Hi, I'd like us to do a foldable mini camera quadcopter for our web shop: beginners, flown indoors and in dry, calm gardens, with video to the phone over Wi-Fi and our usual 2.4 GHz remote. Plan on 300,000 a year. We want to sell at about $35, so it has to leave the line for $12 or less. Folded, propellers on, it must fit a tray of 150 x 105 x 65 mm, and weigh no more than 130 g ready to fly. It should run on a 3.7 V pack, hover on 17 W and fly for 0.14 h, so a bit over eight minutes.

Returns eat our margin, so think about what goes wrong at home and in the post. It must unfold by hand, stay open in flight and stay shut in the box, and a boxed one should survive a 1 m drop. People will break propellers: they should be able to swap one with a small screwdriver. The battery has to come out without tools, charge from the 5 V Micro-USB lead we already pack, and refuse to charge when the cell is too hot or too cold. The camera should aim by hand anywhere from straight ahead to straight down, and hold that angle.

The factory is a toy moulder with its own assembly line. Their moulds can have one side slide at most, and the people on the line can make any simple joint, but nobody measures or adjusts a fit. Please design to that.

The designer's answer:

**Lift from a cheap motor**

I budget 100 g, so each rotor lifts 0.25 N in hover. A 111 mm rotor sweeps 0.0097 m², and the ideal power is then 0.25 N x 3.25 m/s = 0.8 W. Small plastic blades need about twice that; I estimate 1.66 W at 6,350 rpm, which is 2.5 mN·m.

Four rotors take 6.6 W at their shafts. Of the 17 W, about 2.6 W goes to the camera and logic (0.7 A at 3.7 V), so motors and gears must reach 6.6 / 14.4 = 46%.

Brushless motors could turn such rotors directly, but each needs a three-phase controller, and I doubt that $12 stretches to four. A brushed motor needs one transistor. The stock 8 x 16 mm coreless type gives about 0.8 mN·m, a third of what the rotor asks. Driving a 55 mm propeller directly would suit it, but ideal power rises as the diameter falls: twice the motor power, and about half the flight time.

So I gear it, 9 teeth to 52, or 5.78 to 1. After losses, the motor cut-off's among them, the rotor gets 3.8 mN·m. Full throttle at 7,800 rpm asks 2.5 x (7,800/6,350)² = 3.8 mN·m, with the motor at 45,000 rpm. Lift is then 1.5 times the budgeted weight, or 1.3 times the 113 g that I estimate below. That is enough to climb at 3.7 V, with no torque to spare; the climb on a nearly empty cell is to be tested.

**Four arms in a narrow tray**

From pivot to pod tip an arm is 90 mm long. Two folded end to end along one side make 180 mm, and the tray has 150. Two side by side need a second lane of 20 mm on each flank, which takes the width from 93 to 133 mm. So they fold one above the other: the front arms sit 25.5 mm higher than the rear ones, and a rear arm measures 23.6 mm from its underside to the top of its rotor. The rear pair folds first.

This is why the motor lies along the arm. Upright, can, shaft and walls need 22.3 mm where the pod now has 14; with two layers that could add up to 17 mm to the folded height, which has only 10 to spare. Lying down, the motor's pinion drives a crown gear low in the pod, at 90°.

The root of each arm is cranked 5.3 mm, so that the folded arm lies beside the body. Diagonal rotors turn the same way, so one hand of arm serves front left and rear right, and its mirror image the other two corners. The high front arms stand on legs moulded with their covers, and the tail stands on two feet of the bottom shell.

Each rotor has two blades hinged on 2 mm pins. They swing out when it spins and lie back along the arm when folded. They are PP, which bends in a knock where ABS is more likely to snap. A cap with one screw holds both, so a broken blade is a one-screw job.

**Hinges without steel springs or pins**

A steel pin and a spring for each arm would add eight parts. Instead the arm turns on a 5 mm post of the bottom shell, with 0.2 mm play, and the screw that closes the body runs up through the post. Four of the six body screws do this double duty.

At the open stop, a lug on the root clicks 0.4 mm behind an upright leaf of the shell. The lug meets the leaf 7.1 mm above its root, where the leaf is 1.4 thick, so the strain is 3 x 1.4 x 0.4 / (2 x 7.1²) = 1.7%. ABS takes about 2.5% once, but only some 1.5% time after time. So the leaf's root must come down to 1.2 mm, which gives 1.4%; how many folds it then lasts is to be tested. A rubber ring under the root adds friction and holds the folded arm. I expect about 130 mN·m at the open stop, and somewhat less with the thinner leaf; the rotor's reaction peaks at 8.

The motor's leads run through the hollow arm, round the pivot and up through an open slit, because their plugs are already on. A loop in the body takes up the swing.

**Battery and camera**

The pack slides in from the tail under the flight board, and a latch tongue moulded into its underside holds it. It carries a 0.8 Ah pouch cell and a board with the USB socket, the protection and a charger that reads a thermistor on the cell. Two gold-plated spring contacts, each slit into two fingers, meet the pack's nose. They carry 6.7 A at full throttle, and 12.7 A for an instant, from a cell rated for 25 x 0.8 = 20 A.

The camera head has two 4 mm trunnions in bearings split through their axis, half in the bottom shell and half in the clip-on belly cover. It is laid in and shut in. An O-ring on each trunnion holds the angle. Stop ribs end the travel at level and at straight down. The Wi-Fi board lies in the belly over open vents, which dry weather allows; the ribbon has slack for the tilt.

**Made by people who don't adjust**

At this volume every plastic piece is injection moulded, mostly in ABS with walls of about 1 mm and draft along the pull. Only the two body shells need a slide: the bottom one for its nose, the top one for the tail light's window. The lights are blue polycarbonate, the crown gear is acetal, the pinion nylon. The rotor shafts, 1.2 million a year, are cold-headed from stainless wire, hardened, and ground at the journals.

The gear mesh depends on the shaft's end float. A forked shim lies on the upper bush while the propeller hub is pressed on; pulled out, it leaves 0.05 mm. All 34 screws are one diameter, in two lengths.

Order: press bushes, pinions and gears; fill and close the arms; screw the flight board into the bottom shell; set the arms on their posts and plug them in; close the top shell with six screws. Then plug in the belly while it lies beside the hull, lay in the camera and clip the belly on. Blades go on last, and the pack, soldered and welded shut on its own bench, slides in. For repair, six screws open the body; an arm then lifts off its post, and five more open it.

**Against the brief**

The model that follows still lacks the thinner leaves asked for above, and the weight saving, the tray's supports and the check of the motor cut-off asked for below. The leaves, the supports and the check hold up its release; so does the weight, unless the buyer accepts that miss.

- Tray of 150 x 105 x 65 mm: met, at 135 x 93 x 55 with the blades folded back.
- 130 g: met. The budget is 100 g, and my cautious estimate is 113.
- 3.7 V: met, with a single lithium polymer cell.
- 17 W in hover: missed at 113 g. Lifting power grows with weight to the power of 1.5, so 14.4 W becomes 17.3 and the total about 20 W; 17 W needs the budgeted 100 g.
- 0.14 h: missed at 113 g. Using 80% of the cell, 0.8 x 2.96 Wh / 20 W = 0.12 h. At 100 g it would be 0.139 h, which only rounds to the target, so weight comes out first. The body shells and belly cover weigh about 30 g together, and 13 g less would about halve their 1 mm walls, too thin to mould. So it must come out of the whole craft, to be worked out against the drop, unless the buyer takes 20 W and seven minutes. Either way the rotor power is my estimate, so the power in hover is to be measured.
- Unfolds by hand: met, with at most about 130 / 76 = 1.7 N at the rotor. Stays open in flight and shut in the box: to be tested on moulded arms.
- Drop of 1 m in the box: missed. The arm's hollow neck is the weak place; I estimate that it yields at 18 N on the hub. A fall of 1 m brings 1.1 J, which 18 N takes up only over 62 mm, and the tray has 10 to spare. So the tray must carry the craft by its body shells and leave the hubs and the front legs free. Each neck still has to stop its own arm, motor and rotor. They weigh 13 g and, I estimate, pull like 10 g at the hub: 0.1 J. A neck that bends like a spring reaches 18 N only at the end, and the 9 N that it averages take this up over 11 mm. Left free above the hubs and again below the legs, that makes 22 mm, more than twice what the tray has. So the carton round the tray must give as well, or the neck be stronger. The shape and softness of the supports are to be worked out with that, and the drop test must then show that the necks hold.
- Propeller swap: met, with one cross-head screw. The two hands of blade look alike, so the leaflet must show which goes where.
- Battery out without tools, and Micro-USB charging: met. The thumb pad can lift the latch's 0.7 mm barb by 1.2, and the socket is in the pack. Cut-off when hot or cold: provided for by the thermistor, thresholds to be tested.
- Camera from ahead to straight down: met, with 90° between the stops. Holding the angle: to be tested.
- Video over Wi-Fi and the 2.4 GHz remote: each has its own radio, one on the Wi-Fi board and one on the flight board; to be tested.
- One slide per mould: met, with one for each body shell and none elsewhere. No adjusting: stops and a shim set the gears' fits, but the mesh has so little to spare that it is to be tested on moulded arms.
- 300,000 a year: not shown. Every process suits it, but the cavities of each mould and the time on the line are to be worked out with the factory.
- $12: not costed. Brushed motors, moulded hinges and detents, and the single screw diameter serve it, but parts and labour must be priced before moulds are ordered.

Other weak spots: the brushes wear, so the motors need a life test; the gear teeth overlap only just enough at the end of the float, so the moulding tolerances must be added up there; the camera ribbon's pinout must be compared with the supplier's sheet; and the motor cut-off is to be tested before release, with the controller halted at full throttle.

Without that cut-off, a controller that hangs would leave only the pack to pull, with a hand between the rear rotors, and the button lies in the middle of all four. So a transistor on the flight board, in the motors' plus line, opens by itself when the controller's pulses fail for 0.1 s, and also straight from the button. A latch keeps it open until the pack has been taken out and slid in again. The same button switches the craft on, so both triggers act only once the controller has begun to pulse and the button has been let go. Switching off by the button trips the latch too, so the leaflet must say that the pack is slid in anew before the next flight. With at most 5 mΩ it drops 0.03 V at the motors' 6 A, or 0.8% of 3.7 V. That takes 490 rpm off the motor's no-load speed of 60,000, and 490 / 15,000 = 3% off its torque at 45,000: the rotor gets 3.8 mN·m instead of 3.9, just what full throttle asks. If the transistor itself fails closed, pulling the pack is again the one hard disconnect. Nobody would notice until then, so this hazard stays open: the flight board must check at each start that the transistor can open, which isn't in the model yet.

design.py (build123d, millimetres) builds the pieces and their assembly, and ends with product, the parts list, where each made piece names the folder of its shop programs. Its other words: bodies: what moves as one, the first standing still; joins: how the copies of a body hold; joints: a tree, each at 0 in the pose drawn; after: joints that move first; holds_by: the pair that keeps a setting, or hand, or load; stops: copies that meet at the end of a range; couples: gears, screws, belts and cables; followers: pushed along until they touch; cables: drawn only; order: each copy with the way it comes from, and how far; show: about six seconds of the product at work; comes_out: pulls right out; bends: pressed aside as the other moves; in_place: wound, tied or threaded where it sits; limbs: a latch, tab or flap that bends as part of its piece; yearly: how many are made in a year; spec: the ratings, loads, sizes and flows of such a product; turn: leaves its place by turning; drives: what moves each axis; balances: it walks, flies, swims or balances. Part 1 of 3:

FILE: design.py
"""Folding camera quadcopter. The nose points to -y, the craft's left side is +x."""
import functools
import math

from build123d import *


# Mouldings: walls, ribs and draft
WALL = 1.0
HULL_WALL, ROOF = 1.1, 1.15
RIB = 1.2
DRAFT = 1.0
FINE_DRAFT = 0.6
SEAM = 0.1

# Thread-forming screws 1.4 with their holes and bosses
SCREW_D = 1.4
LONG_SCREW = 5
SHORT_SCREW = 4
PILOT_D = 1.1
CLEAR_D = 1.6
COUNTERBORE_D = 3.0
BOSS_D = 3.1

# Arm hinges: place of the pivot, height of the arm's underside, open direction, swing
PIVOT_X = 22
FRONT_PIVOT_Y, FRONT_ARM_Z, FRONT_SWEEP, FRONT_SWING = -18.5, 31.8, -28, 118
REAR_PIVOT_Y, REAR_ARM_Z, REAR_SWEEP, REAR_SWING = 40.5, 6.3, 31, 119
POST_D = 5.0
POST_PLAY = 0.2
SOCKET_DEEP = 3.7
O_RING_CORD, O_RING_SQUEEZED, O_RING_SEAT_R = 1.5, 1.2, 4.1
# Detent: a lug on the arm's root clicks behind the edge of an upright leaf of the bottom shell; with the ring it holds about 0.13 N m
DETENT_ANGLE, DETENT_R, DETENT_BITE, DETENT_FLANK, LUG_HIGH = 210, 5.65, 0.4, 30, 1.5
LEAF_WIDE, LEAF_THICK, LEAF_LONG, LEAF_SWING = 6.5, 1.25, 8.5, 3.6

# Arm, along its own x from the pivot, z from its underside
REACH = 76.3
CRANK = 5.3
ARM_HALF = 5.8
ARM_DEEP = 13
NECK_HALF = 4.2
NECK_WALL, NECK_END = 1.7, 18
ROOT_R = 5.5
ROOT_LOW, ROOT_HIGH = 3.5, 11.2
STEP_SKEW = 27
LOW_STEP, HIGH_STEP = (20.8, 24.8), (19.6, 22.2)
SLEEVE_R = 3.6
POD_R = 10.1
POD_NOSE, POD_LEDGE = 13.7, 7.7
DISC_R, DISC_TOP = 8.6, 14
TOP_VENTS = [(REACH - 23.5 + 5.3 * k, 2.4 * s) for k in range(3) for s in (1, -1)]
LOW_VENTS = [(REACH - 21.2 + 7.3 * k, 2 * s) for k in range(2) for s in (1, -1)]
ROOT_SCREW, MID_SCREW, TIP_SCREW = (13.3, -0.4), (43.3, 0), (REACH + 10.8, 0)
DIMPLE, DIMPLE_D = (18, -0.4), 2
EARS = [(REACH - 10.3, 6.5 * s) for s in (1, -1)]
EAR_R, EAR_HIGH = 2.25, 3.2
PAD_HIGH = 2.2
COVER_PLAY = 0.06
CAP_R, CAP_HIGH = 2.8, 1.8
CLIP_X, CLIP_Y, CLIP_HIGH = REACH - 0.2, 5.2, 2

MOTOR_D, MOTOR_LONG, MOTOR_SHAFT_D, MOTOR_SHAFT_LONG = 8, 16, 1.0, 4.3
MOTOR_Z = 7.3
MOTOR_FRONT = REACH - 10.1
MOTOR_BACK = MOTOR_FRONT - MOTOR_LONG
MOTOR_PLAY, MOTOR_END_PLAY = 0.05, 0.3
CRADLES = [(MOTOR_BACK - MOTOR_END_PLAY - RIB, MOTOR_BACK + 1), (REACH - 16.7, REACH - 16.7 + RIB), (MOTOR_FRONT - 1, MOTOR_FRONT + RIB)]
SADDLES = [(MOTOR_BACK + 0.5, MOTOR_BACK + 0.5 + RIB), (MOTOR_FRONT - 0.1 - RIB, MOTOR_FRONT - 0.1)]
MOTOR_PAD, MOTOR_PAD_X = (3.6, 5, 3), REACH - 17.5
MODULE, PINION_TEETH, CROWN_TEETH = 0.3, 9, 52
PRESSURE_ANGLE, PINION_SHIFT, BACKLASH = 20, 0.2, 0.11
PINION_R, PINION_ROOT_R, PINION_LONG, PINION_COLLAR = 1.71, 1.1, 3.6, 0.8
CROWN_IN, CROWN_OUT = 7.6, 8.6
CROWN_TIP, CROWN_ROOT = MOTOR_Z - 1.2, MOTOR_Z - 1.8
CROWN_WEB, CROWN_HUB_R = 3, 1.8
PRESS = 0.04
SHAFT_D, SHAFT_END_D, GEAR_SEAT_D = 1.5, 1.3, 1.6
SHAFT_LOW, GEAR_SEAT_TOP, SHAFT_STEP, SHAFT_TOP = -0.5, 9.8, 14.8, 17.8
KNURLS = [(4, 9), (15.2, 17.4)]
COLLAR_D, COLLAR_Z, COLLAR_HIGH = 2.6, 1.9, 0.6
BUSH_D, LOWER_BUSH_LONG, UPPER_BUSH_LONG, FLANGE_D, FLANGE_HIGH, BUSH_PLAY = 3, 2, 4, 4, 0.5, 0.04

# Rotor, z from the arm's underside
STEM_Z, STEM_R = 14.8, 2.4
# The upper bush takes the thrust both ways: the gear's hub bears on its flange, and the hub's stem on its end, which stands proud of the pod
END_FLOAT, BUSH_PROUD, HUB_SETTING = 0.05, 0.1, 0.3
UPPER_BUSH_TOP = STEM_Z - END_FLOAT
UPPER_BUSH_Z = UPPER_BUSH_TOP - UPPER_BUSH_LONG + FLANGE_HIGH
HUB_Z, HUB_THICK = 18, 1.2
HUB_LONG, HUB_WIDE = 20.4, 7.4
PIN_R, PIN_D = 6.5, 2
HUB_BOSS_R = 2.2
BLADE_Z, BLADE_ROOT, BLADE_ROOT_R = 19.3, 2.1, 3.6
HUB_CAP_Z, HUB_TOP = 21.5, 23.4
BLADE_LONG = 49
# The blade has a round nose, and tapers to a thin trailing edge; the melt feeds both from the shoulders
TRAILING_EDGE, BLADE_SHOULDER = 0.3, 0.75
# Blade sections: x from the pin, y and z of the trailing edge, y and z of the leading edge, camber, thickness
BLADE_ROWS = [(4.2, -3.7, 0.5, 4.0, 1.4, 0.2, 1.1), (7, -5.2, -0.9, 5.2, 1.6, 0.5, 1.2), (10.5, -6.7, -2.2, 6.0, 1.8, 0.8, 1.2),
              (15, -7.1, -2.7, 6.1, 1.8, 0.9, 1.15), (32, -5.7, -1.4, 5.1, 1.3, 0.65, 1.0), (50, -3.8, -0.5, 3.8, 0.8, 0.4, 0.85)]
BLADE_KNEE = 3  # the widest section
CHORD_STEPS = [0, 0.1, 0.35, 0.6, 0.8, 0.96, 1]
BLADE_FORWARD, BLADE_BACK, STOW_SPLAY = 118, 107, 9

# Body: heights of the parting lines
RIM_Z, WAIST_Z, TAIL_Z = 43.2, 30.6, 17.7
SEAM_LINE = [(-80, RIM_Z), (-2, RIM_Z), (-1.4, WAIST_Z), (22.6, WAIST_Z), (24.8, TAIL_Z), (80, TAIL_Z)]
# Top shell: left half of the plan (x, y, corner radius) at TAIL_Z and at CROWN_Z
CROWN_Z = 51
PLAN_LOW = [(0, -65.1, 60), (16.2, -62.5, 5), (26.7, -49.4, 2), (29.2, -10.9, 1.5), (20, -2.2), (17.9, 42, 8), (16.8, 59.5, 1.5)]
PLAN_HIGH = [(0, -64.5, 60), (15.9, -61.9, 5), (26.1, -49.1, 2), (28.6, -11.2, 1.5), (19.6, -2.4), (17.1, 42, 8), (11.4, 55.6, 1.5)]
# Its back: y, height in the middle, half width and depth of the crown, slope of the side facets
CANOPY = [(-66, 45.6, 15.8, 0.7, 0.2), (-52, 48.2, 15.8, 0.9, 0.26), (-36, 49.6, 15.7, 1, 0.31), (-20, 50.1, 15.5, 1.1, 0.34), (-4, 49.7, 15.2, 1.2, 0.38),
          (12, 48.7, 14.6, 1.3, 0.52), (28, 47.1, 14, 1.4, 0.6), (42, 45.1, 13.2, 1.4, 0.6), (52, 42.8, 12.2, 1.3, 0.6), (61, 38.6, 11.2, 1.2, 0.6)]
SHOULDER = [(16.6, 24.8), (28.5, 35, 1.5), (26.3, 47.8, 1.5), (15.2, 58)]
SHOULDER_TOP, SHOULDER_SLOPE, SHOULDER_COVE = 37, 0.4, 1
TAIL_EDGE, TAIL_EDGE_R = ((17, 42, 41.3), (13.4, 56, 39.1)), 4
BUTTON_Y, BUTTON_R, BUTTON_SLIT, BUTTON_NECK, BUTTON_ROOT = -1.2, 3.8, 0.8, 1.6, 4.8
WINDOW_Y, WINDOW_LONG, WINDOW_WIDE = 20.7, 23, 4.6
TAIL_LIGHT_Z, TAIL_LIGHT_WIDE, TAIL_LIGHT_HIGH = 33, 14, 2.4
# Bottom shell and belly: left half of the hull's plan at BELLY_Z and at CHIN_Z
BELLY_Z, KEEL_Z, SHOULDER_Z, FLOOR_Z, CHIN_Z = 5, 7.2, 8.4, 8.9, 33.9
KEEL_HALF, PANEL_HALF, PANEL_END, BELLY_END = 13, 16, 39.5, 15.3
HULL_LOW = [(16.4, -30.4), (16.7, -2.2), (17.5, 24), (16.4, 54.4)]
HULL_HIGH = [(18.9, -38), (19.7, -2.2), (18.5, 24), (17.1, 65.6)]
FLARE = [(18, -41), (27, -22), (28, -11.2), (17.5, -1.4)]
FLARE_RUN, FLARE_RISE = 10, 4
CHIN_LOW = [(0, -61.3, 60), (15, -59.1, 5), (25.4, -47.6, 2), (28.4, -11.1, 1.5), (19.75, -2.7), (19.75, 1)]
CHIN_HIGH = [(0, -64.5, 60), (15.9, -61.9, 5), (26.2, -49.1, 2), (28.7, -11, 1.5), (19.9, -2.6), (19.9, 1.1)]
CHIN_START, CHIN_SLOPE = FLARE[0][1], 0.17
BELLY_SEAM_Z, BELLY_STEP_Y = 14.7, -25
NOSE_SCREW = (23.3, -40)
LAMP_X, LAMP_Y, LAMP_Z = 20.5, -50.6, 40.3
FOOT_X = 12.2
GRILLE_PITCH = 3.3
# Belly hooks: x of the inner face, y of the middle, outer edge of the window beneath the barb
HOOKS = [(10, -22.5, 13.9), (13.4, -12.5, 17.5), (13.4, -0.8, 17.5)]
HOOK_WIDE, HOOK_THICK, HOOK_BARB, CATCH_Z = 4.6, 1.3, 0.5, BELLY_SEAM_Z + SEAM + WALL
BARB_Z = CATCH_Z + SEAM
ANTENNA_HOLE, BLANK_Y = (13.4, 10.3), -15.5

# Camera head, about its tilt axis
CAMERA_Y, CAMERA_Z, CAMERA_TILT = -43.7, 18.9, 12
HEAD_HALF, HEAD_HIGH, HEAD_FRONT, HEAD_BACK, HEAD_WALL = 9.7, 6.8, 10.7, 4.4, 1.2
TRUNNION_D, CHEEK_R, CHEEK_IN, CHEEK_OUT, KNOB_X = 4, 4.3, 10, 12.2, 15.2
TILT_CORD, TILT_SQUEEZED, TRUNNION_PLAY = 1, 0.75, 0.3
SENSOR_SIDE, SENSOR_Y = 8, -5.3

# Battery pack and its bay
PACK_HALF, PACK_FRONT, PACK_LOW, PACK_TOP, PACK_PLAY = 14, 3.5, 9, 21, 0.2
CELL, CELL_Y = (25, 40, 8), 8.8  # pouch cell 802540
LATCH_HALF, LATCH_TIP, LATCH_ROOT, LATCH_BARB, LATCH_SWING = 4, 43, 54.5, 0.7, 7
LATCH_SLIT, LATCH_SLIT_END = 0.8, 50.5
LATCH_STOP_Y = CELL_Y + CELL[1] + 0.5
PACK_CHAMFER, ROOF_RIB_X = 0.7, 9.4
THERMISTOR, THERMISTOR_X = (3.7, 20, 0.5), 1.6
THUMB_HALF, THUMB_Y, THUMB_Z = 8, 47.5, KEEL_Z + 0.4
BULKHEADS = (PACK_FRONT - 0.6, 22)
DECK_FRONT, DECK_END, DECK_WINDOW_HALF, DECK_BAR = -4.5, 38.5, 9, (19.5, 24.5)
CHARGE_LIGHT = (1.6, 7.6)
DIRECTOR_WIDE, DIRECTOR_HIGH = 0.6, 0.35

BOARD = 0.8
BOARD_HOLE_D = 1.7
FLIGHT_Z, FLIGHT_HALF, FLIGHT_FRONT, FLIGHT_BACK = 29, 14.5, -23, 39
FLIGHT_SCREWS = [(11.5, BULKHEADS[0]), (-11.5, BULKHEADS[1])]
FLIGHT_PEGS = [(-11.5, BULKHEADS[0]), (10.5, BULKHEADS[1])]
CROSS_WALL_Y, CROSS_WALL_Z, BACK_RESTS = -18.4, 22, (8, 12.5)
WIFI_Z = 9.5
WIFI_PLAN = [(9.5, -29, 1), (9.5, -19.8, 0.8), (13, -19.8, 1), (13, 1, 1)]
WIFI_SCREWS = [(10.2, -2), (-10.2, -2)]
CHARGE_Y, CHARGE_LONG, CHARGE_HIGH = PACK_FRONT + 1.25, 25.6, 9.6
CONTACT_X, CONTACT_Y, CONTACT_WIDE, CONTACT_THICK, CONTACT_LEG = 6, 1.2, 5, 0.3, 3.2
CONTACT_LEG_LONG, CONTACT_STEM, CONTACT_TAIL, CONTACT_SLOT = 2, 3.5, 1.4, (3.6, 0.7)
CONTACT_ROOT = FLIGHT_Z + CONTACT_LEG_LONG - PACK_TOP - PACK_PLAY  # straight down to the deck, whose edge backs it
CONTACT_LEAN, CONTACT_BEND, CONTACT_R = 5, 45, 0.8
CONTACT_SLIT, CONTACT_SLIT_START = 0.6, CONTACT_ROOT + 2.5
CONTACT_PRELOAD, CONTACT_FREE = 0.3, 4.5  # the stem is bent further than it sits: in all, the pack pushes the nose back by 0.85, with 2 N on each finger
SWITCH_Y, SWITCH_HIGH, SWITCH_TRAVEL, PLUNGER_Y, PLUNGER_GAP = -2.8, 1.5, 0.2, -3.4, 0.25
FOAM_PAD, FOAM_SPACER, FOAM_WINDOW_D = (8, 8, 3), (8, 8, 1.5), 4
BAROMETER = (-8.5, 10)
# Wire-to-board connectors: series, ways, pitch, the socket's length, width and height, the height with the plug in
CONNECTORS = {"Motor": ("JST XH, 3 A", 2, 2.5, 7.4, 5.75, 7, 9.8), "Lamp": ("Molex PicoBlade, 1 A", 3, 1.25, 5.5, 3.2, 4.2, 5.7),
              "Link": ("Molex PicoBlade, 1 A", 4, 1.25, 6.75, 3.2, 4.2, 5.7)}
# Their places: x, y, the board's height, the turn
SOCKETS = {"Motor": [(x, y, FLIGHT_Z, 90) for y in (-13.2, 34.2) for x in (10.6, -10.6)], "Lamp": [(5, -19.9, FLIGHT_Z, 0)],
           "Link": [(-4.4, -19.9, FLIGHT_Z, 0), (0, -1.4, WIFI_Z, 0)]}
RADIO_ANTENNA, RIBBON_SOCKET_Y, WIFI_MODULE_Y = (12.2, 15.8), -23.4, -11.6
CELL_PADS_X, CELL_PADS_PITCH, THERMISTOR_PADS_Y, THERMISTOR_PADS_PITCH = -1.4, 4.6, 3.2, 1.3
LEAD_D, MOTOR_LEAD_D, RIBBON_PITCH, RIBBON_STRANDS, RIBBON_END_WIDE, RIBBON_SOCKET_HIGH = 0.6, 0.8, 0.5, 12, 12.5, 6.5
LEAD_SLOT_ANGLE = 135


# ---- Shapes that many pieces use

def tan(degrees):
    return math.tan(math.radians(degrees))


def polar(radius, degrees):
    return radius * math.cos(math.radians(degrees)), radius * math.sin(math.radians(degrees))


def both(half):
    """A whole outline from its left half, which runs from front to back."""
    return [*half, *((-c[0], *c[1:]) for c in reversed(half) if c[0])]


def pair(*shapes):
    """The shapes and their mirror images on the craft's right side."""
    return [*shapes, *(s.mirror(Plane.YZ) for s in shapes)]


def oblong(x0, x1, y0, y1, radius=0):
    return [(x0, y0, radius), (x1, y0, radius), (x1, y1, radius), (x0, y1, radius)]


def outline(corners, z, grow=0):
    """Lines and arcs at height z round anticlockwise corners (x, y[, radius]), moved outward by grow."""
    spots, turns = [Vector(c[0], c[1], z) for c in corners], []
    for k, corner in enumerate(corners):
        a, b = (spots[k] - spots[k - 1]).normalized(), (spots[(k + 1) % len(spots)] - spots[k]).normalized()
        turn = math.atan2(a.cross(b).Z, a.dot(b))
        tip = spots[k] + Vector(a.Y + b.Y, -a.X - b.X) * (grow / (1 + a.dot(b)))
        radius = max(corner[2] + (grow if turn > 0 else -grow), 0.2) if len(corner) > 2 and corner[2] else 0
        leg = radius * abs(math.tan(turn / 2))
        turns.append((tip - a * leg, a, tip + b * leg))
    edges = []
    for (start, way, end), (following, _, _) in zip(turns, turns[1:] + turns[:1]):
        if (end - start).length > 1e-5:
            edges.append(Edge.make_tangent_arc(start, way, end))
        if (following - end).length > 1e-5:
            edges.append(Edge.make_line(end, following))
    return edges


def blend(low, high):
    """The solid between two outlines with the same corners; sides that can be flat are flat."""
    faces = [Face(Wire(low)), Face(Wire(high))]
    for a, b in zip(low, high):
        p, q, r, s = a @ 0, a @ 1, b @ 1, b @ 0
        flat = a.geom_type == GeomType.LINE and abs((q - p).cross(s - p).normalized().dot(r - p)) < 1e-7
        faces.append(Face(Wire.make_polygon([p, q, r, s])) if flat else Face.make_surface_from_curves(a, b))
    return Solid(Shell(faces)).fix()


def slab(corners, z0, z1, grow=0, draft=DRAFT):
    """An outline drawn from z0 to z1, narrowing toward z1 by its draft."""
    face, rise = Face(Wire(outline(corners, 0, grow))), Vector(0, 0, abs(z1 - z0))
    solid = Solid.extrude_taper(face, rise, draft) if draft else Solid.extrude(face, rise)
    return Pos(0, 0, z0) * (solid if z1 > z0 else solid.mirror(Plane.XY))


def peg(at, diameter, z0, z1, draft=FINE_DRAFT):
    """A round boss or hole from z0 to z1, narrowing toward z1 by its draft."""
    plane, r, high = Plane((*at, z0), z_dir=(0, 0, z1 - z0)), diameter / 2, abs(z1 - z0)
    return Solid.make_cone(r, r - high * tan(draft), high, plane) if draft else Solid.make_cylinder(r, high, plane)


def pilot(at, z0, z1):
    """The cored hole for a thread-forming screw that enters at z0."""
    return peg(at, PILOT_D + 0.03, z0, z1)


def block(x0, x1, y0, y1, z0, z1):
    return Solid.make_box(x1 - x0, y1 - y0, z1 - z0, Plane((x0, y0, z0)))


def prism(points, way):
    return Solid.extrude(Face(Wire.make_polygon(points)), Vector(way))


def across(profile, x0=-60, x1=60):
    """A side view (y, z) drawn across the craft."""
    return prism([(x0, y, z) for y, z in profile], (x1 - x0, 0, 0))


def along(profile, y0=-90, y1=90):
    """A front view (x, z) drawn along the craft."""
    return prism([(x, y0, z) for x, z in profile], (0, y1 - y0, 0))


def rod(start, way, diameter, long):
    return Solid.make_cylinder(diameter / 2, long, Plane(start, z_dir=way))


def common(a, b):
    return (a & b).solids()[0]


# ---- Arms

def arm_plan(end=REACH - 6):
    """The beam with its cranked root; the pivot lies at (0, CRANK)."""
    corner = ROOT_R * math.sqrt(2)
    return [(CRANK + ARM_HALF - corner, -ARM_HALF, 4), (end, -ARM_HALF), (end, ARM_HALF), (27, ARM_HALF, 20),
            (CRANK + corner - NECK_HALF, NECK_HALF, 6), (0, CRANK + corner, ROOT_R), (-corner, CRANK, ROOT_R)]


POD_NOSE_PLAN = [(REACH + 3, -9.5), (REACH + POD_NOSE, -4.5, 6.6), (REACH + POD_NOSE, 4.5, 6.6), (REACH + 3, 9.5)]


def arm_step(step, inner_z, outer_z, far_z):
    """All that lies on one side of a face with a skewed step."""
    side = [(-30, inner_z), (step[0], inner_z), (step[1], outer_z), (120, outer_z), (120, far_z), (-30, far_z)]
    return prism([(x - 30 * tan(STEP_SKEW), -30, z) for x, z in side], (60 * tan(STEP_SKEW), 60, 0))


def under_arm(lift=0):
    return arm_step([x + 0.6 * lift for x in LOW_STEP], ROOT_LOW + lift, lift, -50)


def over_arm(drop=0):
    return arm_step([x + 0.4 * drop for x in HIGH_STEP], ROOT_HIGH - drop, ARM_DEEP - drop, 50)


def arm_body(wall=0):
    """The arm's outside, or with a wall the room in it, open downward."""
    low, grow = -2 * wall, 2 * wall * tan(FINE_DRAFT) - wall
    beam = slab(arm_plan(), low, ARM_DEEP + 1, grow, FINE_DRAFT)
    pod = peg((REACH, 0), 2 * (POD_R + grow), low, ARM_DEEP + 1)
    nose = slab([(REACH + 3 - wall, -9.5 - 0.45 * wall), *POD_NOSE_PLAN[1:3], (REACH + 3 - wall, 9.5 + 0.45 * wall)], low, POD_LEDGE - wall, grow, FINE_DRAFT)
    return beam.fuse(pod, nose).cut(over_arm(wall))


def lead_slot():
    """The slit behind the pivot into which the motor's leads are laid, with their plug on"""
    wedge = [(-1.3, ROOT_LOW), (1.3, ROOT_LOW), (0.85, ROOT_HIGH), (-0.85, ROOT_HIGH)]
    slit = common(across(wedge, SLEEVE_R + 0.03, ROOT_R + 2), peg((0, 0), 2 * ROOT_R + 2, ROOT_LOW, ROOT_HIGH, 4))
    return Pos(0, CRANK) * Rot(0, 0, LEAD_SLOT_ANGLE) * slit


def round_pivot(reach, z0, z1):
    """The end of the root, as far as reach along the crank."""
    return Pos(0, CRANK) * Rot(0, 0, -45) * slab(oblong(-9, reach, -9, 9), z0, z1)


def neck_walls():
    """Thicker walls and roof, and webs from the sleeve and the screw boss, which take the force of the stops."""
    low, stock = ROOT_LOW + WALL + SEAM, arm_body(WALL / 2)
    hollow = [block(-10, 120, -20, 20, -5, low), slab(arm_plan(), ROOT_LOW, ARM_DEEP, -NECK_WALL, FINE_DRAFT),
              slab(oblong(NECK_END, 120, -20, 20), ROOT_LOW, ARM_DEEP), round_pivot(SLEEVE_R, ROOT_LOW, ARM_DEEP)]
    web = lambda at, turn, start, z: Pos(*at) * Rot(0, 0, turn) * slab(oblong(start, 14, -RIB / 2, RIB / 2), ROOT_HIGH, z, 0.05, FINE_DRAFT)
    webs = [*(web((0, CRANK), turn, SLEEVE_R - 0.4, low + 0.3) for turn in (-63, -135)), web(ROOT_SCREW, -90, 1, ROOT_LOW + PAD_HIGH + 0.3)]
    roof = block(-10, ROOT_SCREW[0] + 2, -20, 20, ROOT_HIGH - NECK_WALL, ROOT_HIGH)
    return [*stock.cut(*hollow).solids(), *(common(s, stock) for s in (roof, *webs))]


def pivot_bore():
    return peg((0, CRANK), POST_D + POST_PLAY, ROOT_LOW, ROOT_HIGH)


DETENT_AT = Pos(0, CRANK) * Rot(0, 0, DETENT_ANGLE)


def detent_lug():
    """The lug at the top of the root; its flank lies against the leaf's edge when the arm is open"""
    crest, flank = DETENT_R + DETENT_BITE, lambda r: (r, (DETENT_R - r) / tan(DETENT_FLANK) - 0.05)
    plan = [(ROOT_R - 0.9, -2), (crest - 0.08, -1.1), flank(crest), flank(ROOT_R - 0.5)]
    return DETENT_AT * slab(plan, ROOT_HIGH - LUG_HIGH, ROOT_HIGH, draft=FINE_DRAFT)


def lug_relief():
    """The flat under the lug, along which the core reaches it"""
    plan = [(ROOT_R - 0.7, -2.3), (ROOT_R + 2, -2.3), (ROOT_R + 2, 0.7), (ROOT_R - 0.25, 0.7), (ROOT_R - 0.25, -0.9)]
    return DETENT_AT * slab(plan, ROOT_LOW, ROOT_HIGH - LUG_HIGH, draft=FINE_DRAFT)


def guard_slot():
    return slab(oblong(REACH + POD_NOSE - 0.75, REACH + 16, -2.2, 2.2), POD_LEDGE + 0.1, 3.5)


def ear_notches():
    """The room for the cover's two ears, and the pilot holes above them."""
    return [s for at in EARS for s in (peg(at, 2 * EAR_R + 0.2, 0, EAR_HIGH, 3), pilot(at, EAR_HIGH, EAR_HIGH + 4))]


def motor_ribs(places, z0, z1, half):
    """Ribs with the seat of the 8 x 16 motor can; those that reach past its ends also stop it."""
    seat = rod((MOTOR_FRONT, 0, MOTOR_Z), (-1, 0, 0), MOTOR_D + MOTOR_PLAY, MOTOR_LONG + MOTOR_END_PLAY).fuse(rod((40, 0, MOTOR_Z), (1, 0, 0), 5, 40))
    return [slab(oblong(*ends, -half, half), z0, z1, 0.03, FINE_DRAFT).cut(seat) for ends in places]


@functools.cache
def make_arm_a():
    roof, root_roof, rotor, sleeve_end = ARM_DEEP - WALL, ROOT_HIGH - WALL, (REACH, 0), ROOT_LOW - 0.25 + O_RING_SQUEEZED
    with BuildPart() as arm:
        add(arm_body())
        # Collar at the pod, raised disc, guard lugs and the bosses of the two ears
        add(slab(oblong(REACH - 9.3, REACH - 5, -7.3, 7.3, 1), 0, ARM_DEEP, draft=FINE_DRAFT))
        add(peg(rotor, 2 * DISC_R, ARM_DEEP, DISC_TOP, 10))
        add(peg(rotor, 2 * DISC_R - 2.6, DISC_TOP, DISC_TOP - 0.3, 10), mode=Mode.SUBTRACT)
        add(peg(rotor, 6, DISC_TOP - 0.3, UPPER_BUSH_TOP - BUSH_PROUD, 10))
        add([Pos(*rotor) * peg(polar(POD_R - 0.6, a), 3.1, POD_LEDGE - 0.5, POD_LEDGE + 3.3, 2) for a in (-34, 34)])
        add([peg(at, BOSS_D + 0.2, EAR_HIGH, 9.3) for at in EARS])
        add([under_arm(), arm_body(WALL), peg(rotor, 2 * DISC_R - 2, roof, DISC_TOP - 1.3, 10)], mode=Mode.SUBTRACT)
        # Pivot sleeve, screw bosses and bearing boss
        add([peg((0, CRANK), 2 * SLEEVE_R, root_roof, sleeve_end),
             peg(ROOT_SCREW, BOSS_D + 0.2, root_roof, ROOT_LOW + PAD_HIGH), peg(MID_SCREW, BOSS_D + 0.2, roof, PAD_HIGH),
             slab(oblong(TIP_SCREW[0] - 1.6, REACH + POD_NOSE - 0.5, -1.6, 1.6, 0.8), POD_LEDGE - 0.5, PAD_HIGH),
             peg(rotor, BUSH_D + 2, DISC_TOP - 1, UPPER_BUSH_Z)])
        # Stiffening of the neck, and the cradle and end stops of the motor
        add([*neck_walls(), *motor_ribs(CRADLES, roof + 0.2, MOTOR_Z + 0.1, ARM_HALF - 0.5)])
        # Detent lug; the sleeve's end is dished, so that it keeps the friction ring on the post
        add(detent_lug())
        add([lug_relief(), peg((0, CRANK), 2 * SLEEVE_R - 0.3, sleeve_end, sleeve_end + 0.12, 82)], mode=Mode.SUBTRACT)
        # Pivot bore, slit for the leads, bush seat, oil hole and the slot for a propeller guard
        add([pivot_bore(), lead_slot(),
             peg(rotor, BUSH_D - PRESS, UPPER_BUSH_Z, UPPER_BUSH_TOP, 0), peg(rotor, BUSH_D + 0.4, UPPER_BUSH_Z, UPPER_BUSH_Z + 0.3, 45),
             peg((REACH - 6, 0), 1.2, roof, STEM_Z, 0), guard_slot()], mode=Mode.SUBTRACT)
        add([*ear_notches(), pilot(ROOT_SCREW, ROOT_LOW + PAD_HIGH, root_roof + 0.1), pilot(MID_SCREW, PAD_HIGH, roof - 3),
             pilot(TIP_SCREW, PAD_HIGH, POD_LEDGE - 0.9)], mode=Mode.SUBTRACT)
        with BuildSketch(Plane.XY.offset(ARM_DEEP)):
            with Locations(TOP_VENTS):
                Ellipse(1.5, 1.15)
        extrude(amount=-WALL, mode=Mode.SUBTRACT)
    return arm.part


def other_hand(part):
    with BuildPart() as mirrored:
        add(part)
        mirror(about=Plane.XZ, mode=Mode.REPLACE)
    return mirrored.part


def make_arm_b():
    return other_hand(make_arm_a())


def cover_screws():
    """Where the cover's screws bear: x, y, z."""
    seat = PAD_HIGH - WALL
    return [(*ROOT_SCREW, ROOT_LOW + seat), (*MID_SCREW, seat), *((*at, EAR_HIGH - 2) for at in EARS), (*TIP_SCREW, seat)]


def cover_counterbores(leg):
    """The tip screw's counterbore runs on down the leg"""
    bores = [peg((x, y), COUNTERBORE_D - 0.1, z - 3, z, 0) for x, y, z in cover_screws()]
    return bores + leg * [peg(TIP_SCREW, COUNTERBORE_D + 0.06, -7, 0.7)]


def lower_bush_seat():
    return peg((REACH, 0), BUSH_D - PRESS, WALL, WALL - CAP_HIGH, 0)


def dimple():
    return peg(DIMPLE, DIMPLE_D, ROOT_LOW, ROOT_LOW + 0.2, 45)


def clip_windows():
    return [slab(oblong(CLIP_X - 3.4, CLIP_X, y - 1.8, y + 1.8), WALL, WALL - CLIP_HIGH, draft=3) for y in (CLIP_Y, -CLIP_Y)]


def leg_body(wall=0):
    """The tapered front leg, or the hollow in it, which keeps clear of the tip screw."""
    out = REACH + 9.8 - 0.5 * wall
    top = [(REACH + 1.7, -7.2, 1.3), (out, -4.6, 3.6), (out, 4.6, 3.6), (REACH + 1.7, 7.2, 1.3)]
    tip = [(REACH + 2.4, -3.6, 1.3), (REACH + 6.4, -3, 2.2), (REACH + 6.4, 3, 2.2), (REACH + 2.4, 3.6, 1.3)]
    return blend(outline(tip, wall - FRONT_ARM_Z, -wall), outline(top, wall, -wall))


@functools.cache
def cover(leg):
    rotor, inside = (REACH, 0), arm_body(WALL + COVER_PLAY)
    with BuildPart() as plate:
        add(common(inside, under_arm(WALL)))
        add([under_arm(), round_pivot(O_RING_SEAT_R + 0.4, 0, 9)], mode=Mode.SUBTRACT)
        # Screw pads, ears, and the saddles under the motor
        add([peg(ROOT_SCREW, 4.8, ROOT_LOW + 0.5, ROOT_LOW + PAD_HIGH, 3), peg(MID_SCREW, 4.8, 0.5, PAD_HIGH, 3),
             common(peg(TIP_SCREW, 4.8, WALL, PAD_HIGH, 3), inside), *(peg(at, 2 * EAR_R, 0, EAR_HIGH, 3) for at in EARS),
             *motor_ribs(SADDLES, 0.5, MOTOR_Z - 1.2, ARM_HALF - WALL - 0.15)])
        # Bearing cap and the two clips for a propeller guard
        add(peg(rotor, 2 * CAP_R, 0, -CAP_HIGH, 5))
        add([slab(oblong(CLIP_X - 2, CLIP_X + WALL, y - 1.5, y + 1.5), 0, -CLIP_HIGH) for y in (CLIP_Y, -CLIP_Y)])
        if leg:
            # The leg, and two ribs that lead its load to the ears
            add([leg_body(), *(slab(oblong(MOTOR_FRONT - 1, REACH + 2.6, y - RIB / 2, y + RIB / 2), 0.5, CROWN_WEB - 0.5, 0.03) for y in (2.8, -2.8))])
            add(leg_body(WALL), mode=Mode.SUBTRACT)
        # The flat on the pod's rim takes the stub of the gate
        add(block(REACH - 5, REACH + 5, POD_R - WALL - 0.5, POD_R, 0, WALL), mode=Mode.SUBTRACT)
        add([*clip_windows(), lower_bush_seat(), peg(rotor, BUSH_D + 0.4, WALL, WALL - 0.3, 45), dimple()], mode=Mode.SUBTRACT)
        add([*cover_counterbores(leg), *(peg((x, y), CLEAR_D, z, z + 3, 0) for x, y, z in cover_screws())], mode=Mode.SUBTRACT)
        with BuildSketch():
            with Locations(LOW_VENTS):
                Ellipse(1.6, 0.9)
        extrude(amount=WALL, mode=Mode.SUBTRACT)
    return plate.part


def make_arm_cover_a():
    return cover(leg=False)


def make_arm_cover_b():
    return other_hand(cover(leg=False))


def make_leg_cover_a():
    return cover(leg=True)


def make_leg_cover_b():
    return other_hand(cover(leg=True))


# ---- Drive

PINION_BASE_R = MODULE * PINION_TEETH / 2 * math.cos(math.radians(PRESSURE_ANGLE))


def half_tooth(radius):
    """Half the angle, in degrees, of the pinion's involute tooth at that radius."""
    involute = lambda degrees: math.degrees(tan(degrees)) - degrees
    pressure = math.degrees(math.acos(min(PINION_BASE_R / radius, 1)))
    return (90 + math.degrees(2 * PINION_SHIFT * tan(PRESSURE_ANGLE))) / PINION_TEETH + involute(PRESSURE_ANGLE) - involute(pressure)


def make_pinion():
    radii = [PINION_BASE_R + (PINION_R - PINION_BASE_R) * f for f in (0, 0.15, 0.4, 0.7, 1)]
    flank = [polar(r, half_tooth(r)) for r in radii]
    with BuildPart() as pinion:
        with BuildSketch(mode=Mode.PRIVATE) as tooth:
            with BuildLine():
                Polyline((PINION_ROOT_R - 0.2, 0), polar(PINION_ROOT_R - 0.2, half_tooth(PINION_BASE_R)), flank[0])
                Spline(flank)
                Line(flank[-1], (flank[-1][0], 0))
                mirror(about=Plane.XZ)
            make_face()
        with BuildSketch():
            Circle(PINION_ROOT_R)
            with PolarLocations(0, PINION_TEETH):
                add(tooth.sketch)
        extrude(amount=PINION_LONG)
        add(peg((0, 0), 2 * PINION_R + 0.1, 0, PINION_COLLAR, 0))
        add([peg((0, 0), MOTOR_SHAFT_D - PRESS, 0, PINION_LONG, 0), peg((0, 0), MOTOR_SHAFT_D + 0.4, 0, 0.3, 45)], mode=Mode.SUBTRACT)
    return pinion.part


def crown_section(radius):
    """A crown tooth's section: the rack that rolls with the pinion at that radius."""
    rolling = radius * PINION_TEETH / CROWN_TEETH
    slope = math.tan(math.acos(PINION_BASE_R / rolling))
    half = math.pi * radius / CROWN_TEETH - rolling * math.radians(half_tooth(rolling)) - BACKLASH / 2
    side = [(half + (MOTOR_Z - rolling - z) * slope, z) for z in (CROWN_ROOT, CROWN_TIP)]
    corners = [(radius, y, z) for y, z in side] + [(radius, -y, z) for y, z in reversed(side)]
    return [Edge.make_line(a, b) for a, b in zip(corners, corners[1:] + corners[:1])]


def make_crown_gear():
    hub_low, hub_top = COLLAR_Z + COLLAR_HIGH, UPPER_BUSH_Z - FLANGE_HIGH
    with BuildPart() as gear:
        with BuildSketch(Plane.XZ):
            Polygon((0, hub_low), (CROWN_HUB_R, hub_low), (CROWN_HUB_R, CROWN_WEB), (CROWN_OUT + 0.1, CROWN_WEB), (CROWN_OUT + 0.05, CROWN_ROOT),
                    (CROWN_IN - 0.05, CROWN_ROOT), (CROWN_IN - 0.15, CROWN_WEB + WALL), (CROWN_HUB_R, CROWN_WEB + WALL),
                    (CROWN_HUB_R - 0.15, hub_top), (0, hub_top), align=None)
        revolve(axis=Axis.Z)
        with PolarLocations(0, CROWN_TEETH, start_angle=180 / CROWN_TEETH):
            add(blend(crown_section(CROWN_IN), crown_section(CROWN_OUT)))
        with PolarLocations(4.7, 4, start_angle=45):
            Hole(1.7)
        # Press fit on the knurl, with its lead-in
        add([peg((0, 0), GEAR_SEAT_D - PRESS, hub_low, hub_top, 0), peg((0, 0), GEAR_SEAT_D + 0.4, hub_low, hub_low + 0.3, 45)], mode=Mode.SUBTRACT)
    return gear.part


SHAFT_PROFILE = [(0, SHAFT_LOW), (SHAFT_D / 2 - 0.2, SHAFT_LOW), (SHAFT_D / 2, SHAFT_LOW + 0.3), (SHAFT_D / 2, COLLAR_Z), (COLLAR_D / 2, COLLAR_Z),
                 (COLLAR_D / 2, COLLAR_Z + COLLAR_HIGH), (GEAR_SEAT_D / 2, COLLAR_Z + COLLAR_HIGH), (GEAR_SEAT_D / 2, GEAR_SEAT_TOP), (SHAFT_D / 2, GEAR_SEAT_TOP),
                 (SHAFT_D / 2, SHAFT_STEP), (SHAFT_END_D / 2, SHAFT_STEP + 0.2), (SHAFT_END_D / 2, SHAFT_TOP - 0.3), (SHAFT_END_D / 2 - 0.2, SHAFT_TOP), (0, SHAFT_TOP)]


def make_rotor_shaft():
    """Knurled under the gear and the hub, hardened, and ground where it runs in the bushes."""
    with BuildPart() as shaft:
        with BuildSketch(Plane.XZ):
            Polygon(*SHAFT_PROFILE, align=None)
        revolve(axis=Axis.Z)
    return shaft.part


# ---- Rotors

def make_hub():
    with BuildPart() as hub:
        with BuildSketch(Plane.XY.offset(HUB_Z)):
            SlotOverall(HUB_LONG, HUB_WIDE)
        extrude(amount=HUB_THICK)
        add([peg((0, 0), 2 * STEM_R, HUB_Z, STEM_Z, DRAFT), peg((0, 0), 2 * HUB_BOSS_R, HUB_Z, HUB_CAP_Z, DRAFT)])
        with Locations((PIN_R, 0), (-PIN_R, 0)):
            add(peg((0, 0), PIN_D, HUB_Z, HUB_TOP - 0.7))
            add(peg((0, 0), PIN_D - 0.1, HUB_TOP - 0.7, HUB_TOP - 0.4, 45))
        # Press fit on the knurl, with its lead-in; it is deeper than the shaft, so that the shim ends the stroke
        add([peg((0, 0), SHAFT_END_D - PRESS / 2, STEM_Z, SHAFT_TOP + HUB_SETTING, 0), peg((0, 0), SHAFT_END_D + 0.5, STEM_Z, STEM_Z + 0.3, 45),
             peg((0, 0), PILOT_D, SHAFT_TOP, HUB_CAP_Z, 0)], mode=Mode.SUBTRACT)
    return hub.part


def make_hub_cap():
    top = Plane.XY.offset(HUB_TOP)
    with BuildPart() as cap:
        with BuildSketch(Plane.XY.offset(HUB_CAP_Z)):
            SlotOverall(HUB_LONG, HUB_WIDE)
        extrude(amount=HUB_TOP - HUB_CAP_Z)
        fillet(cap.edges().group_by(Axis.Z)[-1], 0.4)
        # Pockets between the rim, the three rings and their ribs
        with BuildSketch(top):
            SlotOverall(HUB_LONG - 1.8, HUB_WIDE - 1.8)
            Circle(2.2, mode=Mode.SUBTRACT)
            Rectangle(HUB_LONG, 0.6, mode=Mode.SUBTRACT)
            with GridLocations(PIN_R, 1, 3, 1):
                Rectangle(0.6, HUB_WIDE, mode=Mode.SUBTRACT)
            with GridLocations(2 * PIN_R, 1, 2, 1):
                Circle(1.7, mode=Mode.SUBTRACT)
        extrude(amount=-0.6, mode=Mode.SUBTRACT)
        with Locations(top):
            CounterBoreHole(CLEAR_D / 2, COUNTERBORE_D / 2, WALL)
            with GridLocations(2 * PIN_R, 1, 2, 1):
                Hole(PIN_D / 2 + 0.05)
    return cap.part


def camber_line(row, side=0):
    """Points from trailing to leading edge on the mean line of a section, or on its upper (1) or lower (-1) skin."""
    x, y0, z0, y1, z1, camber, thick = row
    bulge = lambda f: math.sin(math.pi * f ** 1.3)
    depths = [TRAILING_EDGE, BLADE_SHOULDER, *(BLADE_SHOULDER + (thick - BLADE_SHOULDER) * bulge(f) for f in CHORD_STEPS[2:-2]), BLADE_SHOULDER, 0]
    return [Vector(x, y0 + (y1 - y0) * f, z0 + (z1 - z0) * f + camber * bulge(f) + side * depth / 2) for f, depth in zip(CHORD_STEPS, depths)]


def blade_section(row):
    upper, lower = camber_line(row, 1), camber_line(row, -1)
    skins = [Edge.make_spline(skin[1:-1], parameters=CHORD_STEPS[1:-1]) for skin in (upper, lower)]
    nose, heel = Edge.make_spline([*upper[-2:], lower[-2]], parameters=[0, 0.5, 1]), [lower[1], lower[0], upper[0], upper[1]]
    return Wire([skins[0], nose, skins[1], *map(Edge.make_line, heel, heel[1:])])


def along_blade(section):
    """A loft through one section at each row, which widens to the knee and tapers from there."""
    root, span = (Solid.make_loft([section(row) for row in rows]) for rows in (BLADE_ROWS[:BLADE_KNEE + 1], BLADE_ROWS[BLADE_KNEE:]))
    return root.fuse(span)


@functools.cache
def make_blade_b():
    """For a rotor that turns anticlockwise: the leading edge is on +y."""
    with BuildPart() as blade:
        add(along_blade(blade_section))
        tip = [(0, -12), (BLADE_LONG - 24, -12), (BLADE_LONG - 0.4, -3.6, 1.5), (BLADE_LONG + 0.2, 3.6, 1.5), (BLADE_LONG - 24, 12), (0, 12)]
        add(slab(tip, -6, 6, draft=0), mode=Mode.INTERSECT)
        # Root eye and its shield with a pocket
        add([peg((0, 0), 2 * BLADE_ROOT_R, 0, BLADE_ROOT, 0), slab([(1, -3.2), (6, -3, 5), (11.6, 0.4, 1.9), (6, 3.1, 5), (1, 3.2)], 0, BLADE_ROOT, draft=0)])
        add(slab([(4, -2.1, 0.3), (6, -1.9, 3), (9.7, 0.3, 1.1), (6, 2.1, 3), (4, 2.3, 0.3)], BLADE_ROOT - 0.5, BLADE_ROOT, draft=0), mode=Mode.SUBTRACT)
        Hole(PIN_D / 2 + 0.1)
    return blade.part


def make_blade_a():
    return other_hand(make_blade_b())


# ---- Top shell

@functools.cache
def canopy(drop=0):
    """All that lies under the back of the craft, or that far inside it."""
    sections = []
    for k, (y, top, half, crown, slope) in enumerate(CANOPY):
        before, after = CANOPY[max(k - 1, 0)], CANOPY[min(k + 1, len(CANOPY) - 1)]
        fall = (after[1] - before[1]) / (after[0] - before[0])
        z = top - drop * math.sqrt(1 + fall ** 2 + slope ** 2)
        side = [(half, y, z - crown), (32, y, z - crown - slope * (32 - half)), (32, y, 0)]
        corners = side + [(-x, y, z) for x, y, z in reversed(side)]
        sections.append(Wire([Edge.make_three_point_arc(corners[-1], (0, y, z), corners[0]), *(Edge.make_line(a, b) for a, b in zip(corners, corners[1:]))]))
    return Solid.make_loft(sections)


def under_seam(gap=0):
    return across([*((y - gap, z - gap) for y, z in SEAM_LINE), (80, -20), (-80, -20)])


def tower(wall=0):
    return blend(outline(both(PLAN_LOW), TAIL_Z, -wall), outline(both(PLAN_HIGH), CROWN_Z, -wall))

def tail_round(wall=0):
    """What the round takes off the back's left edge behind the rear arm; it runs out toward the front."""
    start, end = (Vector(p) for p in TAIL_EDGE)
    plane = Plane(start, x_dir=(end - start).cross(Vector(0, 0, 1)), z_dir=start - end)
    return plane * slab([polar(4, -75), (6, -4), (6, 5), (-4, 5), polar(4, 138), (0, 0, TAIL_EDGE_R)], -19, 12, wall * ROOF / WALL, 0)


@functools.cache
def top_body(wall=0):
    """The top shell's outside, or the room in it."""
    ridge = SHOULDER_TOP - wall * math.hypot(1, SHOULDER_SLOPE)
    roof = along([(-40, 0), (40, 0), (40, ridge - 40 * SHOULDER_SLOPE), (0, ridge), (-40, ridge - 40 * SHOULDER_SLOPE)])
    back = common(tower(wall), canopy(wall * ROOF / WALL)).cut(*pair(tail_round(wall)))
    body = back.fuse(common(slab(both(SHOULDER), TAIL_Z, 32, -wall * ROOF / WALL), roof))
    if wall:
        return body
    # The shoulders' roofs run into the wall in a cove
    on_both = lambda edge: all(s.shell().distance_to(edge @ 0.5) < 0.001 for s in (tower(), roof))
    return body.fillet(SHOULDER_COVE, [edge for edge in body.edges() if on_both(edge)])


def posts():
    """The six places where a screw joins the shells: x, y and the height of the post's top."""
    left = [(*NOSE_SCREW, RIM_Z - 0.7), (PIVOT_X, FRONT_PIVOT_Y, FRONT_ARM_Z + ROOT_HIGH - 0.2), (PIVOT_X, REAR_PIVOT_Y, REAR_ARM_Z + ROOT_HIGH - 0.2)]
    return left + [(-x, y, z) for x, y, z in left]


def window_plan():
    return oblong(-WINDOW_WIDE / 2, WINDOW_WIDE / 2, WINDOW_Y - WINDOW_LONG / 2, WINDOW_Y + WINDOW_LONG / 2, WINDOW_WIDE / 2)


def button_slit():
    """The keyhole slit that frees the button's tongue."""
    def keyhole(grow, end):
        return peg((0, BUTTON_Y), 2 * (BUTTON_R + grow), 45, 52, 0).fuse(block(-BUTTON_NECK - grow, BUTTON_NECK + grow, BUTTON_Y, end, 45, 52))
    return keyhole(BUTTON_SLIT, BUTTON_ROOT).cut(keyhole(0, BUTTON_ROOT + 1))


def tail_plane():
    """The outside of the tail wall, at the tail light: z points outward."""
    lean = (PLAN_LOW[-1][1] - PLAN_HIGH[-1][1]) / (CROWN_Z - TAIL_Z)
    return Plane((0, PLAN_LOW[-1][1] - lean * (TAIL_LIGHT_Z - TAIL_Z), TAIL_LIGHT_Z), x_dir=(-1, 0, 0), z_dir=(0, 1, lean))


def tail_window(grow=0):
    plan = oblong(-TAIL_LIGHT_WIDE / 2, TAIL_LIGHT_WIDE / 2, TAIL_LIGHT_Z - TAIL_LIGHT_HIGH / 2, TAIL_LIGHT_Z + TAIL_LIGHT_HIGH / 2, 0.6)
    return Rot(90, 0, 0) * slab(plan, -54.5, -90, grow, 0)


def bay_mouth():
    return slab(oblong(-PACK_HALF - PACK_PLAY, PACK_HALF + PACK_PLAY, 50, 70), TAIL_Z - 1, PACK_TOP + PACK_PLAY, 0.25, 3)


@functools.cache
def make_top_shell():
    inside = top_body(WALL / 2)
    with BuildPart() as shell:
        add(top_body())
        add([top_body(WALL), under_seam(), bay_mouth()], mode=Mode.SUBTRACT)
        # Screw bosses that enter the posts, with thrust ribs over the arms
        for x, y, z in posts():
            high = 47 if y < 0 else 31
            boss = peg((x, y), BOSS_D + 2 * (high - z) * tan(FINE_DRAFT), high, z - SOCKET_DEEP)
            if abs(x) == PIVOT_X:
                rib = slab(oblong(-3, 3.4, -RIB / 2, RIB / 2), high, z + 0.2, 0.05, FINE_DRAFT)
                boss = boss.fuse(*(Pos(x, y) * Rot(0, 0, a + 180 * (x < 0)) * rib for a in (45, -45)))
            add(common(boss, inside.fuse(block(-40, 40, 30, 50, 0, TAIL_Z))))
            add(pilot((x, y), z - SOCKET_DEEP, z + 1.1), mode=Mode.SUBTRACT)
        # Plunger from the button to the switch
        plunger = [slab(oblong(-x, x, PLUNGER_Y - y, PLUNGER_Y + y), 50, FLIGHT_Z + BOARD + SWITCH_HIGH + PLUNGER_GAP, draft=FINE_DRAFT) for x, y in ((1.7, 0.7), (0.7, 1.3))]
        add(common(plunger[0].fuse(plunger[1]), inside))
        # Ribs that roof the battery bay from its mouth to the deck
        roof_rib = slab(oblong(ROOF_RIB_X - RIB / 2, ROOF_RIB_X + RIB / 2, FLIGHT_BACK + 0.7, 62), 46, PACK_TOP + PACK_PLAY, 0.13, 0.5)
        add(pair(common(roof_rib, inside)))
        # Screens behind the front arms
        add(pair(common(slab([(15.1, -14), (16.3, -14), (17.4, -1), (16.2, -1)], 49, CHIN_Z + 1.3, draft=FINE_DRAFT), inside)))
        # Button with its engraved ring and bar, windows, and the grooves of the shoulders
        sign = peg((0, BUTTON_Y), 6, 48, 52, 0).cut(peg((0, BUTTON_Y), 4.2, 48, 52, 0), block(-1.6, 1.6, -9, BUTTON_Y, 48, 52))
        bar = slab(oblong(-0.45, 0.45, BUTTON_Y - 3, BUTTON_Y + 1, 0.45), 48, 52, draft=0)
        add([s.cut(canopy(0.2)) for s in (sign, bar)], mode=Mode.SUBTRACT)
        add([button_slit(), slab(window_plan(), 44, 52, draft=0), tail_window()], mode=Mode.SUBTRACT)
        grooves = [slab(oblong(20, 32, y - 0.35, y + 0.35), 28, TAIL_Z, 0.1, FINE_DRAFT) for y in (39.4, 41, 42.6)]
        add(pair(*(g.cut(slab(both(SHOULDER), TAIL_Z, 32, -0.25)) for g in grooves)), mode=Mode.SUBTRACT)
    return shell.part


def make_light_window():
    with BuildPart() as window:
        add(slab(window_plan(), 42, 52, -0.05, 0))
        add(canopy(-0.15), mode=Mode.INTERSECT)
        # Flange that is glued under the shell
        add(common(slab(window_plan(), 42, 52, 1.3, 0), canopy(ROOF + 0.02)))
        add(canopy(ROOF + WALL + 0.1), mode=Mode.SUBTRACT)
    return window.part


def make_tail_light():
    layer = lambda z0, z1: tail_plane() * block(-20, 20, -9, 9, z0, z1)
    with BuildPart() as light:
        add(common(tail_window(-0.05), layer(-1.5 * WALL, 0.3)))
        # Flange that is glued inside the wall
        add(common(tail_window(1.3), layer(-2 * WALL - 0.1, -WALL - 0.02)))
    return light.part


# ---- Bottom shell and belly

def chin_floor(wall=0):
    return CHIN_Z + max(wall, 0) * ROOF / WALL


def hull(wall=0):
    return blend(outline(both(HULL_LOW), BELLY_Z, -wall), outline(both(HULL_HIGH), chin_floor(wall), -wall))


def under_keel(lift=0):
    side = [(KEEL_HALF, KEEL_Z), (PANEL_HALF + 1.5, SHOULDER_Z), (40, SHOULDER_Z), (40, -20)]
    return along([(x, z + lift) for x, z in both(side)])


def chin(wall=0):
    """The tray under the nose and the front arms."""
    tray = blend(outline(both(CHIN_LOW), CHIN_Z, -wall), outline(both(CHIN_HIGH), RIM_Z, -wall))
    floor = chin_floor(wall)
    return tray.cut(across([(10, 0), (10, floor), (CHIN_START, floor), (CHIN_START - 40, floor + 40 * CHIN_SLOPE), (CHIN_START - 40, 0)]))


@functools.cache
def bottom_body(wall=0):
    """The bottom shell's outside, or the room in it, before the belly is cut away."""
    flare = blend(outline(both(FLARE), chin_floor(wall) - FLARE_RISE, -wall - FLARE_RUN), outline(both(FLARE), chin_floor(wall), -wall))
    shoulder = slab(both(SHOULDER), TAIL_Z, SHOULDER_Z + 1.2 * wall, -wall)
    keel = block(-40, 40, -80, 80, 0, KEEL_Z + wall * (FLOOR_Z - KEEL_Z) / WALL) if wall else under_keel()
    return hull(HULL_WALL * wall / WALL).cut(keel).fuse(flare, chin(wall), shoulder)


def belly_zone(gap=0):
    """What the belly cover takes of the hull."""
    side = [(-60, CAMERA_Z), (BELLY_STEP_Y - 0.6, CAMERA_Z), (BELLY_STEP_Y, BELLY_SEAM_Z), (BELLY_END - 0.4, BELLY_SEAM_Z), (BELLY_END + 0.3, BELLY_Z)]
    return across([*((y + gap, z + gap * (y > BELLY_STEP_Y - 0.5)) for y, z in side), (BELLY_END + 0.5 + gap, -1), (-60, -1)])


def panel_opening():
    return slab(oblong(-PANEL_HALF - SEAM, PANEL_HALF + SEAM, 0, PANEL_END + SEAM), KEEL_Z - 0.2, FLOOR_Z + 0.8, 0.05, 3)


def arm_place(sweep, y, z, side=1, mirrored=False):
    """Where an arm lies whose pivot is on that side."""
    return Pos(side * PIVOT_X, y, z) * Rot(0, 0, sweep if side > 0 else 180 - sweep) * Pos(0, CRANK if mirrored else -CRANK)


def swing_room(front):
    """The slot in which a left arm swings; its two ends are the arm's stops."""
    y, z, sweep, swing = (FRONT_PIVOT_Y, FRONT_ARM_Z, FRONT_SWEEP, FRONT_SWING) if front else (REAR_PIVOT_Y, REAR_ARM_Z, REAR_SWEEP, -REAR_SWING)
    low, high = ROOT_LOW - 0.2, ROOT_HIGH + 0.3
    root = slab(arm_plan(32), high, low, (high - low) * tan(FINE_DRAFT) - 0.02, FINE_DRAFT)
    root = root if front else root.mirror(Plane.XZ)
    fan = [(0, 0), *(polar(22, sweep + swing * f) for f in (0, 0.25, 0.5, 0.75, 0.9))]
    fan = Pos(PIVOT_X, y, z) * slab(fan if front else fan[::-1], high, low)
    return [fan, peg((PIVOT_X, y), 2 * ROOT_R + 0.6, z + high, z + low), *(arm_place(a, y, z, 1, not front) * root for a in (sweep, sweep + swing))]


def leaf_at(front):
    """Where the left detent leaf stands: the origin is on the pivot at the leaf's top, and x points to its edge."""
    y, z, turn = (FRONT_PIVOT_Y, FRONT_ARM_Z, FRONT_SWEEP + DETENT_ANGLE) if front else (REAR_PIVOT_Y, REAR_ARM_Z, REAR_SWEEP - DETENT_ANGLE)
    return Pos(PIVOT_X, y, z + ROOT_HIGH - 0.1) * Rot(0, 0, turn)


def detent_leaf(front):
    """The rear leaf stands on the floor; the front one rises from the ledge, and ribs tie it to the hull up to its root"""
    top = leaf_at(front).position.Z
    long = top - CATCH_Z + 0.2 if front else LEAF_LONG + 0.2
    plan = oblong(DETENT_R, DETENT_R + LEAF_THICK, *((0, LEAF_WIDE) if front else (-LEAF_WIDE, 0)))
    leaf = leaf_at(front) * slab(plan, -long, 0, long * tan(0.5), 0.5)
    if not front:
        return [leaf]
    ties = [slab(oblong(15.3, 19, y - RIB / 2, y + RIB / 2), CATCH_Z - 0.2, top - LEAF_LONG, 0.1, 0.5) for y in (CROSS_WALL_Y, FRONT_PIVOT_Y - LEAF_WIDE + 0.7)]
    foot = block(15.6, 19, FRONT_PIVOT_Y - LEAF_WIDE + 0.7, CROSS_WALL_Y, CATCH_Z - 0.2, 27.5)
    return [common(s, bottom_body(WALL / 2)) for s in (*ties, foot)] + [leaf]


def cross_arch():
    """The opening under the wall that carries the front of the flight board"""
    return slab(oblong(-14.2, 14.2, CROSS_WALL_Y - 1.3, CROSS_WALL_Y + 1.3), BELLY_SEAM_Z, CROSS_WALL_Z, draft=3)


def cheek(upper):
    """Half of the left bearing of the camera."""
    way = 1 if upper else -1
    nose = CHEEK_R if upper else CHEEK_R + 1.5
    plan = [(CAMERA_Y - nose, -CHEEK_R), (-30, -CHEEK_R), (-30, CHEEK_R + 0.2 * upper), (CAMERA_Y - nose, CHEEK_R - 0.06 * upper, CHEEK_R - 0.1)]
    side = Plane((0, 0, CAMERA_Z), x_dir=(0, 1, 0), z_dir=(way, 0, 0)) * slab(plan, -20, 20, draft=0)
    if upper:
        plate = along([(CHEEK_IN, CAMERA_Z), (CHEEK_OUT, CAMERA_Z), (CHEEK_OUT, CAMERA_Z + 6), (CHEEK_IN, CAMERA_Z + 6)])
        plate = common(plate, slab([(CHEEK_IN + 0.2, -50), (CHEEK_OUT - 0.2, -50), (CHEEK_OUT, -31), (CHEEK_IN, -31)], 0, 40, draft=0))
    else:
        plate = slab(oblong(CHEEK_IN, CHEEK_OUT, -52, -29), CAMERA_Z, CAMERA_Z - 6)
    return common(side, plate).cut(hull(WALL / 2), trunnion_seat())


def trunnion_seat():
    """The left trunnion's bore, and the groove that squeezes its O-ring, so that the head keeps its angle"""
    start = (HEAD_HALF - 0.5, CAMERA_Y, CAMERA_Z)
    return rod(start, (1, 0, 0), TRUNNION_D + TRUNNION_PLAY, 5).fuse(rod(start, (1, 0, 0), TRUNNION_D + 2 * TILT_SQUEEZED, 2 * TILT_CORD))


def lamp_holes():
    return [rod((x, LAMP_Y, LAMP_Z), (0, -1, 0), 3.06, 20) for x in (LAMP_X, -LAMP_X)]


def nose_trim():
    """Grille ribs, louvres and the frames of the two lamps."""
    ribs = [along([(x - 0.45, 38.6), (x + 0.45, 38.6), (x + 0.45, 42.2), (x - 0.45, 42.2)], -70, -50) for x in (3 * k for k in range(-4, 5))]
    louvres = [along([(13.6, z), (16 + 0.5 * (z - 38.6), z), (16.3 + 0.5 * (z - 38.6), z + 0.7), (13.6, z + 0.7)], -70, -50) for z in (38.6, 40, 41.4)]
    frame = along([(17, 37.8), (24.6, 37.8), (24.6, 42.7), (19.3, 42.7)], -70, -48).cut(along([(18.1, 38.4), (23.8, 38.4), (23.8, 42.1), (19.8, 42.1)], -70, -48))
    eye = rod((LAMP_X, LAMP_Y, LAMP_Z), (0, -1, 0), 4.3, 12)
    skin = chin(-0.5).cut(chin(WALL / 2))
    return [s for trim in [*ribs, *pair(*louvres, frame.fuse(eye))] for s in (trim & skin).solids()]
